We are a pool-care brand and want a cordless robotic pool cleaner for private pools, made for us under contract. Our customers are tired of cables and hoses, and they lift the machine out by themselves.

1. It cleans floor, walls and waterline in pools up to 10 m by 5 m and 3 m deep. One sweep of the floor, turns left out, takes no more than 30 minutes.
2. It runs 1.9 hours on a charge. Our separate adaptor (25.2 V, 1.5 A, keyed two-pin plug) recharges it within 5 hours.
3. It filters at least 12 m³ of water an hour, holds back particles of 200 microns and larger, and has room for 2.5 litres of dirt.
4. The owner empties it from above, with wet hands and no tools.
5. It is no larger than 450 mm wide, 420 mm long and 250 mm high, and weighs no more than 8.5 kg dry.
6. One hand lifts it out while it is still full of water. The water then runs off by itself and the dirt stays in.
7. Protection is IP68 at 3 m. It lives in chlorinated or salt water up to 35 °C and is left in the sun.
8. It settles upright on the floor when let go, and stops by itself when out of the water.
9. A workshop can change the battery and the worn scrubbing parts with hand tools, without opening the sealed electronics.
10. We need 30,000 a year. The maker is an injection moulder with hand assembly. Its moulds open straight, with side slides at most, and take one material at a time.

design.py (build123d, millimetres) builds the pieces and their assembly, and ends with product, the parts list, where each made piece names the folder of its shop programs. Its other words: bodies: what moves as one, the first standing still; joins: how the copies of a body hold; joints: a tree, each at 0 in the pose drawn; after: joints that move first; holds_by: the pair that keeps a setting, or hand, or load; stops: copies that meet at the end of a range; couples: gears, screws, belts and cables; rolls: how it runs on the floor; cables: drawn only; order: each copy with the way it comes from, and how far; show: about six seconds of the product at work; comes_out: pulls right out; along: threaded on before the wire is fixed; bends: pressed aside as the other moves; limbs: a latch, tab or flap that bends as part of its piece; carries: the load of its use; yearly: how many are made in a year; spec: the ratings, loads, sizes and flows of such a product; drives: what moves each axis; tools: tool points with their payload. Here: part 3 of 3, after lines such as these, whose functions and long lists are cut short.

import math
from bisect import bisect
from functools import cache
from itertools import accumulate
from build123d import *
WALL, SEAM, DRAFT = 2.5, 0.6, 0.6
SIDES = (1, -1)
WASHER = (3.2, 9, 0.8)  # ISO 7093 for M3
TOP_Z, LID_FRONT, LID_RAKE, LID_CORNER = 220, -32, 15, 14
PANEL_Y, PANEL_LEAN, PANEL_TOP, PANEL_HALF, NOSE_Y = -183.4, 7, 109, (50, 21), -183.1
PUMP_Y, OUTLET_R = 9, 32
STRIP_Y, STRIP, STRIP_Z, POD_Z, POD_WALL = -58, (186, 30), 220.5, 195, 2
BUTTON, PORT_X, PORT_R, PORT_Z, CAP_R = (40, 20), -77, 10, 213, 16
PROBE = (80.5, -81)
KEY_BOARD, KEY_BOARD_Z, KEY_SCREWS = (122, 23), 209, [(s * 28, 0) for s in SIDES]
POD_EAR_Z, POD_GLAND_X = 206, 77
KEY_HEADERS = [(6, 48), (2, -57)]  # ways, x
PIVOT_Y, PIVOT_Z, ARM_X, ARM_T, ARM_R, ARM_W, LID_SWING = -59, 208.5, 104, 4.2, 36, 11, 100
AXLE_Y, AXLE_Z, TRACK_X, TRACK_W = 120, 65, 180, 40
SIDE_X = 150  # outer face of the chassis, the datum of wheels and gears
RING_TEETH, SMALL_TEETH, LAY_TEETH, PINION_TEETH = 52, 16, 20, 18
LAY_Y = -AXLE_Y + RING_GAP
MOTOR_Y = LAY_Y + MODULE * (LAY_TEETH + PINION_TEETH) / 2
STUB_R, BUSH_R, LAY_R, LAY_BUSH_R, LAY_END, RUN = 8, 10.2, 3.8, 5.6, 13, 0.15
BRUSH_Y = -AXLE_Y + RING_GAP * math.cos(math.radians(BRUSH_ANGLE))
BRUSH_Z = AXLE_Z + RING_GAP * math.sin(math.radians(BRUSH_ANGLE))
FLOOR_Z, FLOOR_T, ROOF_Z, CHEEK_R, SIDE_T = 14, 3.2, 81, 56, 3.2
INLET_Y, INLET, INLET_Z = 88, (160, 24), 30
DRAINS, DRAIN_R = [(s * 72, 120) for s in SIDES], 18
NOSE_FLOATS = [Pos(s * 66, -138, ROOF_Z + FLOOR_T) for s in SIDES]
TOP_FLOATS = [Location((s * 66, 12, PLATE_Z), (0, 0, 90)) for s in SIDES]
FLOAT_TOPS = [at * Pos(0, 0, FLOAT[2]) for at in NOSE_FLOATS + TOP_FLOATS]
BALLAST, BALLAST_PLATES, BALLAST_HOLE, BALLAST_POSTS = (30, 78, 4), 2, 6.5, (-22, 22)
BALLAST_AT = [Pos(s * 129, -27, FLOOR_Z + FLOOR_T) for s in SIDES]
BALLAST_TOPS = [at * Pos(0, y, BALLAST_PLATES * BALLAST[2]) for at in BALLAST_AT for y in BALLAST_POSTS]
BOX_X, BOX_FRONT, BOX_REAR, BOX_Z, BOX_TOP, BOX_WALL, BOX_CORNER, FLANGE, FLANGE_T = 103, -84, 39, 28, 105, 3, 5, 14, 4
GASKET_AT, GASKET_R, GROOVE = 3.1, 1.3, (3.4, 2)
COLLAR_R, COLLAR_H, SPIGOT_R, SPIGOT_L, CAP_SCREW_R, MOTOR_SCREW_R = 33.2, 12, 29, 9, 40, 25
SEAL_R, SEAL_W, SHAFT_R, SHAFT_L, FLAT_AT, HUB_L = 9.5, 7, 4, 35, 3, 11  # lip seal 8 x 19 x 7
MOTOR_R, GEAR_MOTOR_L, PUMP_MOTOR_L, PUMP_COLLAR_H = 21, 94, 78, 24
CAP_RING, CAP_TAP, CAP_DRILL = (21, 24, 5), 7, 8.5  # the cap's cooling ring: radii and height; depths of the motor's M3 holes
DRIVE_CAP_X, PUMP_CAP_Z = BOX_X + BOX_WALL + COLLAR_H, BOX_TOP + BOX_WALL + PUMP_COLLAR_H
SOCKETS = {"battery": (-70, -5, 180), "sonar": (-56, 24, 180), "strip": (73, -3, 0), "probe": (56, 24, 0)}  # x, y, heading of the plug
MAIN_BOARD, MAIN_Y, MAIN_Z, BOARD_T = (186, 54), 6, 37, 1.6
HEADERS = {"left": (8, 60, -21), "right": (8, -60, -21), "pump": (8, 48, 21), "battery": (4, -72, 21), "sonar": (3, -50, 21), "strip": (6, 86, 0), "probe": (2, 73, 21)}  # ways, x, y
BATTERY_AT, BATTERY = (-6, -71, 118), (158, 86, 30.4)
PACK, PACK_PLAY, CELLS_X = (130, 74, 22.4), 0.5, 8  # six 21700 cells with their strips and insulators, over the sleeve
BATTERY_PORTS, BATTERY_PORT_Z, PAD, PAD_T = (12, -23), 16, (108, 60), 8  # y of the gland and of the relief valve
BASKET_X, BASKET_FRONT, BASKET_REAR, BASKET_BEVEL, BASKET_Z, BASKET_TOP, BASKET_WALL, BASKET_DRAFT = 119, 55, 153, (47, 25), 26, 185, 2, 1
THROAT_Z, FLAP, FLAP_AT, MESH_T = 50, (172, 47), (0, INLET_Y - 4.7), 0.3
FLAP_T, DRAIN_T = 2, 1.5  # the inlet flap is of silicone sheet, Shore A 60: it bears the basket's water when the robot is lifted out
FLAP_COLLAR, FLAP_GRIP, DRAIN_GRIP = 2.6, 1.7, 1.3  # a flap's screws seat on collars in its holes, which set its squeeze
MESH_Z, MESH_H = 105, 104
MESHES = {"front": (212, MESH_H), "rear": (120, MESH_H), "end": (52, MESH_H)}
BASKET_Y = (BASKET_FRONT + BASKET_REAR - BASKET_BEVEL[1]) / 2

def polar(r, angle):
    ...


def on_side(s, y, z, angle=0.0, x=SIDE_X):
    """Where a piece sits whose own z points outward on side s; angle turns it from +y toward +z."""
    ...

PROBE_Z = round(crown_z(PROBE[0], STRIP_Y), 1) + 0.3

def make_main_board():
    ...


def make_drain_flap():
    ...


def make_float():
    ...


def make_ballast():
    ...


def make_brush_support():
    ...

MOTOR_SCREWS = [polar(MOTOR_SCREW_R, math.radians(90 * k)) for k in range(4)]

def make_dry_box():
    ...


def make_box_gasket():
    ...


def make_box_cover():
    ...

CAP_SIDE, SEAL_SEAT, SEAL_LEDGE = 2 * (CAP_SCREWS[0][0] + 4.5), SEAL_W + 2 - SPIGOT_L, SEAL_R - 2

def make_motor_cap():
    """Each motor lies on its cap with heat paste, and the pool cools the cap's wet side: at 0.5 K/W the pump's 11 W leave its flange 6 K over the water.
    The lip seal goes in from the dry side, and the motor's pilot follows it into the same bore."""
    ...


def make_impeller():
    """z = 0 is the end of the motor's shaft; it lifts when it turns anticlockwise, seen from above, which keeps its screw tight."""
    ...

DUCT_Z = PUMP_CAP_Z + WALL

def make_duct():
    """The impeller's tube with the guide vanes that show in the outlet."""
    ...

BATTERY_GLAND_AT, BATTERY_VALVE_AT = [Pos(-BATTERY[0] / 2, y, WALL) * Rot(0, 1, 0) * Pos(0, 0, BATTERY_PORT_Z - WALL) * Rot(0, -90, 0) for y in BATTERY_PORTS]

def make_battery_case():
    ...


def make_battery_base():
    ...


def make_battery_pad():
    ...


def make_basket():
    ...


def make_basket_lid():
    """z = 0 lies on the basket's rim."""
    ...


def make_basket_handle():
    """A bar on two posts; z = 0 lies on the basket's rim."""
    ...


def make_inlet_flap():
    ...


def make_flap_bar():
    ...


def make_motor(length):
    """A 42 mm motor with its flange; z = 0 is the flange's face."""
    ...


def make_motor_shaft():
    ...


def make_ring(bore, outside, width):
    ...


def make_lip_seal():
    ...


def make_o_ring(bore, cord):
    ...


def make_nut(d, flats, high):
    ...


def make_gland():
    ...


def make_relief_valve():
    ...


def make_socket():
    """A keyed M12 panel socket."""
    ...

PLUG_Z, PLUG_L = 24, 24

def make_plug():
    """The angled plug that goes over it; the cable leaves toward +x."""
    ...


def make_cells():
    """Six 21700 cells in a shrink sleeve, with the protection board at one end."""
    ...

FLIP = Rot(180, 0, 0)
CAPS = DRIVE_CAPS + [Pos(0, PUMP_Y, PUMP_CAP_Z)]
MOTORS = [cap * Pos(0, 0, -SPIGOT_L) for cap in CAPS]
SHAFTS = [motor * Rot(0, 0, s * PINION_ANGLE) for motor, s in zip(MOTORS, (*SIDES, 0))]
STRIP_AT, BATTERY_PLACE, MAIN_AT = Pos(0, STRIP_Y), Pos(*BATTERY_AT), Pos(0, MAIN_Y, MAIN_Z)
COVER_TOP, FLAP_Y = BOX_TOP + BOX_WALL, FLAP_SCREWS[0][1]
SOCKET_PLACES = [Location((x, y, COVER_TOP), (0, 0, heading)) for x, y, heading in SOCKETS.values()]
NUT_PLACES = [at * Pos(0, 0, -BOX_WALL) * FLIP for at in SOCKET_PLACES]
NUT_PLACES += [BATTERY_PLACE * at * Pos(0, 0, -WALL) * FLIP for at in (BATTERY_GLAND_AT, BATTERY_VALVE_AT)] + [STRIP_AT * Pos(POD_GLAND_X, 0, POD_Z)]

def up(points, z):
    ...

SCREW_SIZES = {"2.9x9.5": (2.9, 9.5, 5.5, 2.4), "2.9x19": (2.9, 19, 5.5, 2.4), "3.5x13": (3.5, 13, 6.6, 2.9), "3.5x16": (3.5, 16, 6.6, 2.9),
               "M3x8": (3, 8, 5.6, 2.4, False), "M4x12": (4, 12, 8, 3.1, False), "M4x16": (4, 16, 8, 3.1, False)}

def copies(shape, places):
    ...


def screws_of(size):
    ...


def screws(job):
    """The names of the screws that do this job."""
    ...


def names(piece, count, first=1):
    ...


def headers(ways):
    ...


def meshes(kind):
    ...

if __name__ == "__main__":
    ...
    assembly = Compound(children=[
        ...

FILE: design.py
        on_side(1, BRUSH_Y, BRUSH_Z, x=0) * make_brush_support(),  # Brush support-1
        *copies(make_drain_flap(), up(DRAINS, FLOOR_Z)),  # Drain flap
        *copies(make_ring(*WASHER), up(DRAINS, FLOOR_Z - DRAIN_GRIP) + FLOAT_TOPS + BALLAST_TOPS),  # Washer
        *copies(make_float(), NOSE_FLOATS + TOP_FLOATS),  # Float
        *copies(make_ballast(), [at * Pos(0, 0, k * BALLAST[2]) for k in range(BALLAST_PLATES) for at in BALLAST_AT]),  # Ballast
        make_dry_box(),  # Dry box-1
        Pos(0, 0, BOX_TOP - GROOVE[1] / 2) * make_box_gasket(),  # Box gasket-1
        make_box_cover(),  # Box cover-1
        *copies(make_motor_cap(), CAPS),  # Motor cap
        *copies(make_o_ring(57, 2.5), [cap * Pos(0, 0, -1.7) for cap in CAPS]),  # O-ring
        *copies(make_lip_seal(), [cap * Pos(0, 0, SEAL_SEAT - SEAL_W) for cap in CAPS]),  # Lip seal
        *copies(make_motor(GEAR_MOTOR_L), MOTORS[:2]),  # Gear motor
        *copies(make_motor_shaft(), SHAFTS[:2]),  # Gear motor shaft
        MOTORS[2] * make_motor(PUMP_MOTOR_L),  # Pump motor-1
        SHAFTS[2] * make_motor_shaft(),  # Pump motor shaft-1
        SHAFTS[2] * Pos(0, 0, SHAFT_L) * make_impeller(),  # Impeller-1
        Pos(0, PUMP_Y, DUCT_Z) * make_duct(),  # Outlet duct-1
        MAIN_AT * make_main_board(),  # Main board-1
        *headers(8),  # Connector 8-way
        *headers(6),  # Connector 6-way
        *headers(4),  # Connector 4-way
        *headers(3),  # Connector 3-way
        *headers(2),  # Connector 2-way
        *copies(make_socket(), SOCKET_PLACES),  # Panel socket
        *copies(make_plug(), SOCKET_PLACES),  # Plug
        *copies(make_gland(), [BATTERY_PLACE * BATTERY_GLAND_AT, STRIP_AT * Pos(POD_GLAND_X, 0, POD_Z - POD_WALL) * FLIP]),  # Cable gland
        BATTERY_PLACE * BATTERY_VALVE_AT * make_relief_valve(),  # Relief valve-1
        *copies(make_nut(12, 18, 6), NUT_PLACES),  # Nut M12
        BATTERY_PLACE * make_battery_base(),  # Battery base-1
        BATTERY_PLACE * make_battery_case(),  # Battery case-1
        BATTERY_PLACE * Pos(CELLS_X, 0, WALL) * make_cells(),  # Cell pack-1
        BATTERY_PLACE * Pos(CELLS_X, 0, BATTERY[2] - PAD_T) * make_battery_pad(),  # Battery pad-1
        make_basket(),  # Basket-1
        Pos(0, 0, BASKET_TOP) * make_basket_lid(),  # Basket lid-1
        Pos(0, 0, BASKET_TOP) * make_basket_handle(),  # Basket handle-1
        *meshes("front"),  # Front mesh
        *meshes("rear"),  # Rear mesh
        *meshes("end"),  # End mesh
        Pos(0, 0, THROAT_Z) * make_inlet_flap(),  # Inlet flap-1
        Pos(0, FLAP_Y, THROAT_Z + FLAP_GRIP) * make_flap_bar(),  # Flap bar-1
        *screws_of("2.9x9.5"),  # Screw 2.9x9.5
        *screws_of("2.9x19"),  # Screw 2.9x19
        *screws_of("3.5x13"),  # Screw 3.5x13
        *screws_of("3.5x16"),  # Screw 3.5x16
        *screws_of("M3x8"),  # Screw M3x8
        *screws_of("M4x12"),  # Screw M4x12
        *screws_of("M4x16"),  # Screw M4x16
    ])


# ---------------------------------------------------------------- the product

GREY, BLACK, PALE, WHITE, RUBBER = "#515957 plastic", "#202424 plastic", "#b4b9c2 plastic", "#e6e4dc plastic", "black rubber"
STAINLESS = "stainless steel 316"
MADE = {
    "Chassis": ("ABS", BLACK), "Body": ("ASA", BLACK), "Shell": ("ASA", GREY), "Handle": ("ASA", GREY), "Handle grip": ("ASA", GREY), "Deck": ("ASA", GREY), "Lid": ("ASA", GREY),
    "Badge": ("ABS", "#c9c9cc plastic"), "Hinge arm": ("PA6-GF30", BLACK), "Lid catch": ("acetal (POM)", BLACK),
    "Control strip": ("PC", "#4a4848 translucent plastic"), "Strip base": ("PC", "#4a4848 plastic"), "Button": ("silicone", "#555557 plastic"), "Charge cap": ("TPU", "#3a3a3b plastic"),
    "Key board": ("FR4", "green"), "Main board": ("FR4", "green"),
    # nothing that runs under water swells in it: acetal gears turn on polyethylene bushes
    "Track": ("TPU", PALE), "Side cover": ("ASA", BLACK), "Wheel": ("acetal (POM)", WHITE), "Wheel bush": ("HDPE", BLACK), "Lay gear": ("acetal (POM)", WHITE), "Lay bush": ("HDPE", BLACK),
    "Motor pinion": ("acetal (POM)", WHITE), "Brush pinion": ("acetal (POM)", WHITE), "Brush bearing": ("HDPE", WHITE), "Brush core": ("PP", BLACK), "Brush support": ("acetal (POM)", BLACK),
    # the fins are plasticised PVC of Shore A 70, which bends
    "Inner fin ring": ("PVC", PALE), "Wide fin ring": ("PVC", PALE), "Outer fin ring": ("PVC", PALE),
    "Drain flap": ("rubber EPDM", RUBBER), "Grommet": ("rubber EPDM", RUBBER), "Float": ("foam", "white foam"), "Ballast": (STAINLESS, "stainless steel"),
    "Dry box": ("PC-ABS", BLACK), "Box cover": ("PC-ABS", BLACK), "Box gasket": ("silicone", "#c8602a plastic"),
    "Motor cap": ("aluminium A380", "black paint"),
    "Impeller": ("PP-GF30", "#5a0526 plastic"), "Outlet duct": ("ASA", "#b3104c plastic"),
    "Battery base": ("PC-ABS V0", BLACK), "Battery case": ("PC-ABS V0", BLACK), "Battery pad": ("foam", "black foam"),
    "Basket": ("PP", WHITE), "Basket lid": ("PP", WHITE), "Basket handle": ("PP-GF30", BLACK), "Inlet flap": ("silicone", "#d8dde0 plastic"), "Flap bar": ("PP", WHITE),
}

MORE = {"Lid catch": {"flexible": True},
        "Motor cap": {"threads": [{"male": False, "d": 3, "pitch": 0.5, "from": [x, y, -SPIGOT_L], "to": [x, y, CAP_TAP - SPIGOT_L]} for x, y in MOTOR_SCREWS]}}
GEAR_MOTOR = "brushless planetary gear motor 42 mm, 24 V 12 W, 51:1, 118 rpm, 0.6 N m, with 3.3 V Hall sensors and a stainless shaft"
PUMP_MOTOR = "brushless motor 42 mm, 24 V 53 W, 2800 rpm, 0.18 N m, with 3.3 V Hall sensors, two ball bearings and a stainless shaft"
SHAFT_THREAD = [{"male": False, "d": 4, "pitch": 0.7, "from": [0, 0, SHAFT_L], "to": [0, 0, SHAFT_L - 12]}]
BOUGHT = {
    "Gear motor": {"bought": GEAR_MOTOR, "finish": "steel", "grams": 548},
    "Gear motor shaft": {"bought": GEAR_MOTOR, "material": STAINLESS, "finish": "stainless steel", "grams": 22, "threads": SHAFT_THREAD},
    "Pump motor": {"bought": PUMP_MOTOR, "finish": "blackened steel", "grams": 560},
    "Pump motor shaft": {"bought": PUMP_MOTOR, "material": STAINLESS, "finish": "stainless steel", "grams": 22, "threads": SHAFT_THREAD},
    "Cell pack": {"bought": "lithium-ion pack 6S1P 21700, 21.6 V 4500 mAh, with protection board and thermistor", "finish": "blue plastic", "grams": 450},
    "Ultrasonic sensor": {"bought": "sealed ultrasonic range sensor 16 mm, 3.3 V, snap-in", "material": "ABS", "finish": "#141414 plastic", "grams": 12},
    "Water probe": {"bought": "two-pole water contact probe 6 mm, snap-in", "material": "PA6", "finish": "#444646 plastic", "grams": 3},
    "Charge socket": {"bought": "keyed two-pin charge socket, potted, IP68 when open, 30 V 3 A, M8 panel thread", "material": "PBT-GF30", "finish": "black plastic", "grams": 3,
                      "threads": [{"male": True, "d": 8, "pitch": 1, "from": [0, 0, 0], "to": [0, 0, -8]}]},
    "Socket O-ring": {"bought": "ORING 8x1.5", "material": "rubber EPDM"},
    "Relief valve": {"bought": "one-way battery relief valve M12, IP68, opens at 0.3 bar from inside, with sealing washer", "material": "PBT-GF30", "finish": "black plastic", "grams": 3,
                     "threads": [{"male": True, "d": 12, "pitch": 1.5, "from": [0, 0, 0], "to": [0, 0, -8]}]},
    "Panel socket": {"bought": "keyed M12 panel socket IP68, 30 V 4 A a pin, with sealing washer and leads", "material": "PA6", "finish": "black plastic", "grams": 9,
                     "threads": [{"male": True, "d": 12, "pitch": 1.5, "from": [0, 0, 0], "to": [0, 0, -9]}, {"male": True, "d": 12, "pitch": 1, "from": [0, 0, 13], "to": [0, 0, 4]}]},
    "Plug": {"bought": "keyed M12 angled plug IP68, 30 V 4 A a pin, wired after its lead is laid", "material": "PA6", "finish": "black plastic", "grams": 14,
             "threads": [{"male": False, "d": 12, "pitch": 1, "from": [0, 0, 5], "to": [0, 0, 13]}]},
    "Cable gland": {"bought": "GLAND M12"},
    "Nut M12": {"bought": "ISO4035 M12x1.5", "material": "PA6", "finish": "black plastic"},
    "Lock nut": {"bought": "ISO10511 M4", "material": STAINLESS, "finish": "stainless steel"},
    "Spacer": {"bought": "plain spacer for M4, 6 x 4.2 x 5", "material": STAINLESS, "finish": "stainless steel", "grams": 0.6},
    "Nut M8": {"bought": "ISO4035 M8x1"},
    "Lip seal": {"bought": "shaft seal 8 x 19 x 7, twin lip", "material": "rubber NBR", "finish": RUBBER, "grams": 3},
    "O-ring": {"bought": "ORING 57x2.5", "material": "rubber EPDM"},
    "Washer": {"bought": "wide washer ISO 7093 for M3", "material": STAINLESS, "finish": "stainless steel", "grams": 0.35},
    # only the header is soldered; its plug, on the lead, is drawn as one with it
    **{f"Connector {n}-way": {"bought": f"JST XH header and keyed plug, {n}-way, 3 A a pin", "material": "PA6", "finish": "white plastic", "grams": n / 5} for n in (2, 3, 4, 6, 8)},
    **{f"{kind.title()} mesh": {"bought": f"woven filter mesh 180 micron, {w} x {h}", "material": "PP", "finish": "#d5dadd plastic", "grams": round(w * h / 1e4, 1)} for kind, (w, h) in MESHES.items()},
    # the M4x12 in the motors' shafts have a locking patch
    **{f"Screw {size}": {"bought": ("ISO7045 " if size[0] == "M" else "TAPPING ") + size, "material": STAINLESS, "finish": "stainless steel"} for size in SCREW_SIZES},
}

HANDS = list(zip((1, 2), ("left", "right"), SIDES))
X, Z = [1, 0, 0], [0, 0, 1]
RING_RATIO, LAY_RATIO = RING_TEETH / SMALL_TEETH, LAY_TEETH / PINION_TEETH
MESH_COPIES = ["Front mesh-1", "Rear mesh-1", *names("End mesh", 2)]
MAIN_CONNECTORS = [*names("Connector 8-way", 3), "Connector 6-way-1", "Connector 4-way-1", "Connector 3-way-1", "Connector 2-way-1"]
KEY_CONNECTORS = ["Connector 6-way-2", "Connector 2-way-2"]


def brush_rings(n):
    return [f"Outer fin ring-{n}", f"Wide fin ring-{2 * n}", f"Wide fin ring-{2 * n - 1}", f"Inner fin ring-{n}"]


def hinge(name, at, axis=X, on="frame", **more):
    return {"name": name, "type": "hinge", "on": on, "moves": name, "at": list(at), "axis": axis, **more}


def put(what, way=None, travel=40):
    return {"put": [what] if isinstance(what, str) else what, **({"from": list(way), "travel": travel} if way else {})}


def group(name, *sequence):
    return {"group": name, "steps": list(sequence)}


ABOVE, BELOW, FRONT, REAR, MINUS_X = (0, 0, 1), (0, 0, -1), (0, -1, 0), (0, 1, 0), (-1, 0, 0)
LOOPS = {"battery": -22, "sonar": 22, "strip": 20, "probe": -22}  # how far aside each socket's lead comes back
BUNDLES = [(1, "red plastic"), (-1, "black plastic")]


def motor_unit(n, motor, out):
    """A motor on its cap, with both seals."""
    inward = [-v for v in out]
    return group(f"motor unit {n}", put(f"Motor cap-{n}"), put(f"Lip seal-{n}", inward, 15), put(f"O-ring-{n}", inward, 20), put(motor, inward, 50), put(screws("motor")[4 * n - 4:4 * n], inward, 110))


def running_gear(n, s):
    out, pick = (s, 0, 0), lambda job: screws(job)[n - 1]
    return [put(f"Brush pinion-{n}", out, 60), put(pick("brush"), out, 60),
            put(f"Motor pinion-{n}", out, 60), put(pick("shaft"), out, 60), put(f"Lay gear-{n}", out), put(f"Lay bush-{n}", out), put(pick("lay gear"), out),
            put([f"Wheel-{n}", f"Wheel-{n + 2}"], out, 50), put([f"Wheel bush-{n}", f"Wheel bush-{n + 2}"], out), put(screws("axle")[n - 1::2], out),
            put(f"Track-{n}", out, 50), put(f"Side cover-{n}", out, 70), put(pick("side cover"), (-s, 0, 0), 25)]


def lead(d, *points, finish=RUBBER):
    return {"d": d, "finish": finish, "through": [["frame", list(at), list(way)] for at, way in points]}


def u_turn(x0, x1, y, z):
    """A lead that runs forward at x0 turns round, and comes back at x1."""
    return [((x0, y, z), FRONT), (((x0 + x1) / 2, y - abs(x1 - x0) / 2, z), (math.copysign(1, x1 - x0), 0, 0)), ((x1, y, z), REAR)]


def to_header(name, d, *points, aside=0, finish="red plastic"):
    _, x, y = HEADERS[name]
    return lead(d, *points, ((x + aside, MAIN_Y + y, MAIN_Z + BOARD_T + 9.8), BELOW), finish=finish)


def to_plug(name, d, *points):
    x, y, heading = SOCKETS[name]
    dx, dy = (round(v) for v in polar(1, math.radians(heading)))
    return lead(d, *points, ((x + PLUG_L * dx, y + PLUG_L * dy, COVER_TOP + PLUG_Z), (-dx, -dy, 0)))


product = {
    "name": "Cordless robotic pool cleaner",
    "yearly": 30000,
    "pieces": {**{name: {"folder": name.lower().replace(" ", "_"), "material": material, "finish": finish, **MORE.get(name, {})}
                  for name, (material, finish) in MADE.items()}, **BOUGHT},
    "bodies": {
        "frame": ["Chassis-1"],
        **{f"{hand} wheel": [f"Wheel-{n}"] for n, hand, _ in HANDS},
        **{f"{hand} idler": [f"Wheel-{n + 2}"] for n, hand, _ in HANDS},
        **{f"{hand} lay gear": [f"Lay gear-{n}"] for n, hand, _ in HANDS},
        **{f"{hand} motor": [f"Gear motor shaft-{n}", f"Motor pinion-{n}", screws("shaft")[n - 1]] for n, hand, _ in HANDS},
        **{f"{hand} brush": [f"Brush core-{n}", f"Brush pinion-{n}", screws("brush")[n - 1], *brush_rings(n)] for n, hand, _ in HANDS},
        "impeller": ["Impeller-1", "Pump motor shaft-1", screws("shaft")[2]],
        "lid": ["Lid-1", "Badge-1", *names("Hinge arm", 2), *names("Lid catch", 2), *screws("arm"), *screws("catch")],
        "basket": ["Basket-1", "Basket lid-1", "Basket handle-1", *screws("basket handle"), *MESH_COPIES, "Inlet flap-1", "Flap bar-1", *screws("flap")],
    },
    "joins": [
        ["Badge-1", "Lid-1", "glue"], ["Battery pad-1", "Battery case-1", "glue"],
        ["Strip base-1", "Control strip-1", "weld"], ["Battery case-1", "Battery base-1", "weld"],  # by ultrasound, with the horn on the base right behind its ridge
        # the cap hangs in the deck by its tether; shut, its plug is also pressed into the strip's well
        ["Charge cap-1", "Deck-1", "snap"], ["Grommet-1", "Body-1", "snap"], ["Water probe-1", "Deck-1", "snap"], ["Ultrasonic sensor-1", "Body-1", "snap"],
        ["Basket lid-1", "Basket-1", "snap"],  # the owner pulls its two lips apart to empty the basket
        *[[mesh, "Basket-1", "weld"] for mesh in MESH_COPIES],
        *[[plug, "Main board-1", "solder"] for plug in MAIN_CONNECTORS], *[[plug, "Key board-1", "solder"] for plug in KEY_CONNECTORS],
        *[[f"{seal}-{n}", f"Motor cap-{n}", "press"] for seal in ("Lip seal", "O-ring") for n in (1, 2, 3)],
        *[[cover, "Chassis-1", "snap"] for cover in names("Side cover", 2)],  # its screw keeps it from sliding off the hooks
    ],
    "joints": [
        *[joint for _, hand, s in HANDS for joint in (
            hinge(f"{hand} wheel", (s * TRACK_X, -AXLE_Y, AXLE_Z)), hinge(f"{hand} idler", (s * TRACK_X, AXLE_Y, AXLE_Z)), hinge(f"{hand} lay gear", (s * (SIDE_X + LAY_END / 2), LAY_Y, AXLE_Z)),
            hinge(f"{hand} motor", (s * DRIVE_CAP_X, MOTOR_Y, AXLE_Z)), hinge(f"{hand} brush", (s * SIDE_X / 2, BRUSH_Y, BRUSH_Z)))],
        hinge("impeller", (0, PUMP_Y, PUMP_CAP_Z), Z),
        hinge("lid", (0, PIVOT_Y, PIVOT_Z), range=[0, LID_SWING], holds_by=["Lid catch-1", "Shell-1"]),
        {"name": "basket", "type": "slide", "on": "frame", "moves": "basket", "at": [0, BASKET_Y, BASKET_Z], "axis": Z, "range": [0, 200], "after": {"lid": LID_SWING}, "comes_out": True, "holds_by": "hand"},
    ],
    "stops": [{"joint": "lid", "at": 0, "between": ["Lid-1", "Shell-1"]}, {"joint": "lid", "at": LID_SWING, "between": ["Hinge arm-1", "Deck-1"]},
              {"joint": "basket", "at": 0, "between": ["Basket-1", "Body-1"]}],
    "couples": [couple for n, hand, _ in HANDS for couple in (
        {"follows": f"{hand} lay gear", "drive": f"{hand} wheel", "ratio": RING_RATIO, "between": [f"Lay gear-{n}", f"Wheel-{n}"]},
        {"follows": f"{hand} motor", "drive": f"{hand} lay gear", "ratio": -LAY_RATIO, "between": [f"Motor pinion-{n}", f"Lay gear-{n}"]},
        {"follows": f"{hand} brush", "drive": f"{hand} wheel", "ratio": RING_RATIO, "between": [f"Brush pinion-{n}", f"Wheel-{n}"]},
        {"follows": f"{hand} idler", "drive": f"{hand} wheel", "between": [f"Wheel-{n + 2}", f"Wheel-{n}"], "belt": f"Track-{n}"})],
    # the drain flaps bend as well: suction shuts them, and the water's weight opens them when the robot is lifted
    "limbs": [{"name": "inlet flap", "of": "Inlet flap-1", "box": [[-INLET[0], FLAP_Y + 5.5, -1], [INLET[0], INLET_Y + 30, FLAP_T + 1]], "at": [0, FLAP_Y + 5.5, THROAT_Z + FLAP_T / 2], "axis": X, "range": [0, 70]},
              {"name": "charge cap", "of": "Charge cap-1", "box": [[-CAP_R - 1, -CAP_R - 4, -6], [CAP_R + 1, CAP_R + 1, 7]], "at": [PORT_X, STRIP_Y - CAP_R - 4, STRIP_Z + 5], "axis": X, "range": [0, 100]}],
    "bends": [[catch, "Shell-1"] for catch in names("Lid catch", 2)],
    # the wheels do not touch the floor: each runs inside its track, which goes round with it
    "rolls": {"along": [0, -1, 0], "wheels": [[f"{hand} wheel", f"Wheel-{n}"] for n, hand, _ in HANDS]},
    "drives": [*[{"joint": f"{hand} wheel", "by": [f"Gear motor-{n}", f"Gear motor shaft-{n}"], "rated": 1.9, "peak": 3.8, "speed": 176} for n, hand, _ in HANDS],
               {"joint": "impeller", "by": ["Pump motor-1", "Pump motor shaft-1"], "rated": 0.18, "peak": 0.2, "speed": 13800}],
    "tools": [{"on": "Basket-1", "at": [0, BASKET_Y, MESH_Z], "payload_kg": 1}],  # a basket full of wet leaves and sand, estimated
    # Rails: VBAT 21.6 V from the cell pack (5.5 A peak, fuse F1 6.3 A). The main switch Q1 makes VM of it, and the step-down U1 makes +3V3, 0.5 A, of VM.
    # The button closes Q1 and the processor holds it; when it lets go, or its watchdog bites, the whole robot is dead and draws under 10 microamperes.
    # Left and right gear motor (0.6 A, 1.2 A peak) and pump (2.2 A, 3 A peak): one DRV8316 each (8 A), three phases and five Hall wires on an 8-way plug.
    # Ultrasonic sensor: +3V3, GND and its echo line. Water probe: two poles on an analogue input; with dry poles and no load on the pump, the motors stop.
    # Strip: +3V3, GND, charge plus, two serial lines and the button, which also puts all three drivers to sleep through a diode, without the processor.
    # Charge socket: 25.2 V 1.5 A through the strip's lead and a diode, so that its pins are dead without a charger. There are no brakes.
    "cables": [
        to_plug("battery", 6, ((-107, -59, 134), MINUS_X), ((-132, -32, 133), REAR)),
        # the leads from the top lie in loops over the nose, 180 longer than their straight way
        to_plug("strip", 6, ((POD_GLAND_X, STRIP_Y, 172), BELOW), ((POD_GLAND_X, STRIP_Y, 158), BELOW), ((POD_GLAND_X, -79, 137), FRONT), *u_turn(POD_GLAND_X, 117, -112, 137), ((117, -24, 133), REAR)),
        to_plug("probe", 3, ((*PROBE, PROBE_Z - 9), BELOW), ((*PROBE, 157), BELOW), ((PROBE[0], -92, 146), FRONT), *u_turn(PROBE[0], 106, -122, 146), ((106, -20, 146), REAR), ((106, 4, 139), (0, 1, -0.4))),
        to_plug("sonar", 3, ((0, -167.6, 95), (0, 1, 0)), ((0, -128, 95), (0, 1, 0)), ((-20, -108, 96), (-1, 0, 0)), ((-88, -108, 108), (-1, 0, 0.2)), ((-108, -88, 115), (0, 1, 0)), ((-108, 0, 118), (0, 1, 0.1))),
        # from each motor, one bundle with the three phases and one with the Hall sensors' five wires
        *[to_header(hand, 3, ((s * 20, MOTOR_Y + MOTOR_R - 0.8, AXLE_Z + 2 * k), (0, 1, 0)), ((s * 31, -14, AXLE_Z + 2 * k), (s, 0, 0)), aside=4 * s * k, finish=colour)
          for _, hand, s in HANDS for k, colour in BUNDLES],
        # the leads from the box's cover lie in loops over the gear motors, long enough to be plugged in with the cover held over the box
        *[to_header("pump", 3, ((MOTOR_R - 0.6, PUMP_Y + 2 * k, 54), X), ((34 + 2 * k, PUMP_Y + 2 * k, 67), ABOVE), ((34 + 2 * k, -22, 97 + 2 * k), FRONT), *u_turn(34 + 2 * k, 66 - 2 * k, -50, 97 + 2 * k),
                    ((66 - 2 * k, -22, 97 + 2 * k), REAR), ((56 - 3 * k, 8, 72), (-0.4, 0.6, -0.7)), aside=-4 * k, finish=colour) for k, colour in BUNDLES],
        *[to_header(name, 3, ((x, y, COVER_TOP - 9), BELOW), ((x, y - 11, 89), FRONT), *u_turn(x, x + LOOPS[name], -58, 89), ((x + LOOPS[name], -22, 89), REAR)) for name, (x, y, _) in SOCKETS.items()],
        lead(2, ((KEY_HEADERS[0][1] + 2, STRIP_Y, KEY_BOARD_Z - 8.5), X), ((69, STRIP_Y, 208), X), ((POD_GLAND_X, STRIP_Y, POD_Z + 6), BELOW), finish="red plastic"),
        *[lead(1.4, ((PORT_X + 3, STRIP_Y + 1.2 * k, 201), X), ((KEY_HEADERS[1][1] - 2, STRIP_Y + 1.2 * k, 201), X), finish=colour) for k, colour in BUNDLES],
        *[lead(2, ((-68, -59 + 1.2 * k, 134), MINUS_X), ((-77, -59 + 1.2 * k, 134), MINUS_X), finish=colour) for k, colour in BUNDLES],
    ],
    "order": [
        motor_unit(1, ["Gear motor-1", "Gear motor shaft-1"], (1, 0, 0)), motor_unit(2, ["Gear motor-2", "Gear motor shaft-2"], (-1, 0, 0)), motor_unit(3, ["Pump motor-1", "Pump motor shaft-1"], ABOVE),
        group("main board", put("Main board-1"), put(MAIN_CONNECTORS, ABOVE)), group("key board", put("Key board-1"), put(KEY_CONNECTORS, BELOW)),
        group("box cover", put("Box cover-1"), put(names("Panel socket", 4), ABOVE), put(names("Nut M12", 4), BELOW), put("@motor unit 3", ABOVE, 100)),
        group("battery case", put("Battery case-1"), put(["Cable gland-1", "Relief valve-1"], (-1, 0, math.tan(math.radians(1)))),
              put(names("Nut M12", 2, 5), (1, 0, -math.tan(math.radians(1))), 15), put("Battery pad-1", BELOW)),
        group("battery", put("Battery base-1"), put("Cell pack-1", ABOVE), put("@battery case", ABOVE, 50)),
        group("motor block", put("Dry box-1"), put("@main board", ABOVE, 80), put(screws("main board"), ABOVE, 80),
              put("@motor unit 1", (1, 0, 0), 120), put(screws("cap")[:4], (1, 0, 0)), put("@motor unit 2", (-1, 0, 0), 120), put(screws("cap")[4:], (-1, 0, 0)),
              put("Box gasket-1", ABOVE), put("@box cover", ABOVE, 80),  # held 80 over the box, it waits while the pump and the four sockets are plugged to the board
              put(screws("box cover"), ABOVE), put("Impeller-1", ABOVE), put(screws("shaft")[2], ABOVE),
              put("Outlet duct-1", ABOVE, 60), put(screws("duct"), ABOVE, 110), put("@battery", ABOVE, 110), put(screws("battery"), ABOVE, 50), put("Plug-1", ABOVE)),
        *[group(f"{hand} brush", put(f"Brush core-{n}"), *[put(ring, (-s, 0, 0), 160) for ring in brush_rings(n)]) for n, hand, s in HANDS],
        group("brush", put("Brush support-1"), put("@left brush", (1, 0, 0)), put("@right brush", (-1, 0, 0))),
        group("basket lid", put("Basket lid-1"), put("Basket handle-1", ABOVE), put(screws("basket handle"), BELOW)),
        group("basket", put("Basket-1"), *[put(mesh, way) for mesh, way in zip(MESH_COPIES, ((0, -1, 0), (0, 1, 0), (1, 0, 0), (-1, 0, 0)))],
              put("Inlet flap-1", ABOVE, 140), put("Flap bar-1", ABOVE, 140), put(screws("flap"), ABOVE, 140), put("@basket lid", ABOVE)),
        group("strip base", put("Strip base-1"), put("Cable gland-2", BELOW), put("Nut M12-7", ABOVE)),
        group("charge socket", put("Charge socket-1"), put("Socket O-ring-1", BELOW, 20)),
        group("strip", put("Control strip-1"), put("@charge socket", ABOVE), put("Nut M8-1", BELOW), put("Button-1", BELOW), put("@key board", BELOW),
              put(screws("key board"), BELOW), put("@strip base", BELOW)),
        group("lid", put("Lid-1"), put("Badge-1", ABOVE), put(names("Lid catch", 2), BELOW), put(screws("catch"), BELOW, 50)),
        *[group(f"{hand} arm", put(f"Hinge arm-{n}"), put(f"Spacer-{n}", X, 15)) for n, hand, _ in HANDS],
        group("deck", put("Deck-1"),
              *[step for n, hand, s in HANDS for step in (put(f"@{hand} arm", BELOW, 70), put(screws("pivot")[n - 1], (-s, 0, 0), 20), put(f"Lock nut-{n}", (s, 0, 0), 20))],
              put("Water probe-1", ABOVE), put("@strip", BELOW, 70), put(screws("strip"), BELOW, 60), put("Charge cap-1", ABOVE),
              put("@lid", ABOVE), put(screws("arm"), BELOW, 50)),
        group("handle", put("Handle-1"), put("Handle grip-1", BELOW), put(screws("grip"), BELOW)),
        group("top", put("Body-1"), put("Ultrasonic sensor-1", (0, -1, math.tan(math.radians(PANEL_LEAN)))), put("@handle", ABOVE, 60), put(screws("handle"), BELOW, 140),
              put("Shell-1", ABOVE, 90), put(screws("shell"), BELOW, 110), put("Grommet-1", ABOVE),
              put(names("Float", 2, 3), ABOVE, 70), put(names("Washer", 2, 5), ABOVE), put(screws("float")[2:], ABOVE),
              put("@basket", ABOVE, 200),
              put("@deck", ABOVE, 70), put(screws("deck"), BELOW, 140)),
        put("Chassis-1"), put(names("Drain flap", 2), BELOW), put(names("Washer", 2), BELOW), put(screws("drain"), BELOW),
        *[put(f"Brush bearing-{n}", (-s, 0, 0), 20) for n, _, s in HANDS],
        put("@brush", BELOW, 90), put(screws("support"), BELOW, 90), put(names("Float", 2), ABOVE, 70), put(names("Washer", 2, 3), ABOVE), put(screws("float")[:2], ABOVE),
        put(names("Ballast", 2), ABOVE), put(names("Ballast", 2, 3), ABOVE), put(names("Washer", 4, 7), ABOVE), put(screws("ballast"), ABOVE),
        put("@motor block", ABOVE, 140), put(screws("box"), BELOW),
        *[step for n, _, s in HANDS for step in running_gear(n, s)],
        put(names("Plug", 3, 2), ABOVE),  # on their long leads from the top, which is held 120 over its place and leaves the sockets in the open
        put("@top", ABOVE, 220), put(screws("pillar"), BELOW, 160),
    ],
    "show": [
        {"move": {"roll": 330, "impeller": 1440, "inlet flap": 60}, "seconds": 1.6, "steady": True},
        {"move": {"roll": 0, "impeller": 2880}, "seconds": 1.6, "steady": True},
        {"move": {"lid": LID_SWING, "inlet flap": 0}, "seconds": 1}, {"move": {"basket": 170}, "seconds": 1}, {"move": {"basket": 0}, "seconds": 0.8}, {"move": {"lid": 0}, "seconds": 0.8},
    ],
    "carries": [{"on": ["Handle-1"], "newtons": 160, "way": [0, -1, 0]}],  # lifted out with nine litres of water in it
    "spec": {"size": [400, 370, 220], "grams": 7500, "volts": 21.6, "watts": 62, "ip": 68, "run_hours": 1.5,
             "flows": [{"of": "water", "bar": 0.05, "in": [0, INLET_Y, FLOOR_Z + 3], "out": [0, PUMP_Y, TOP_Z - 3], "open": {"inlet flap": 60}}]},
}
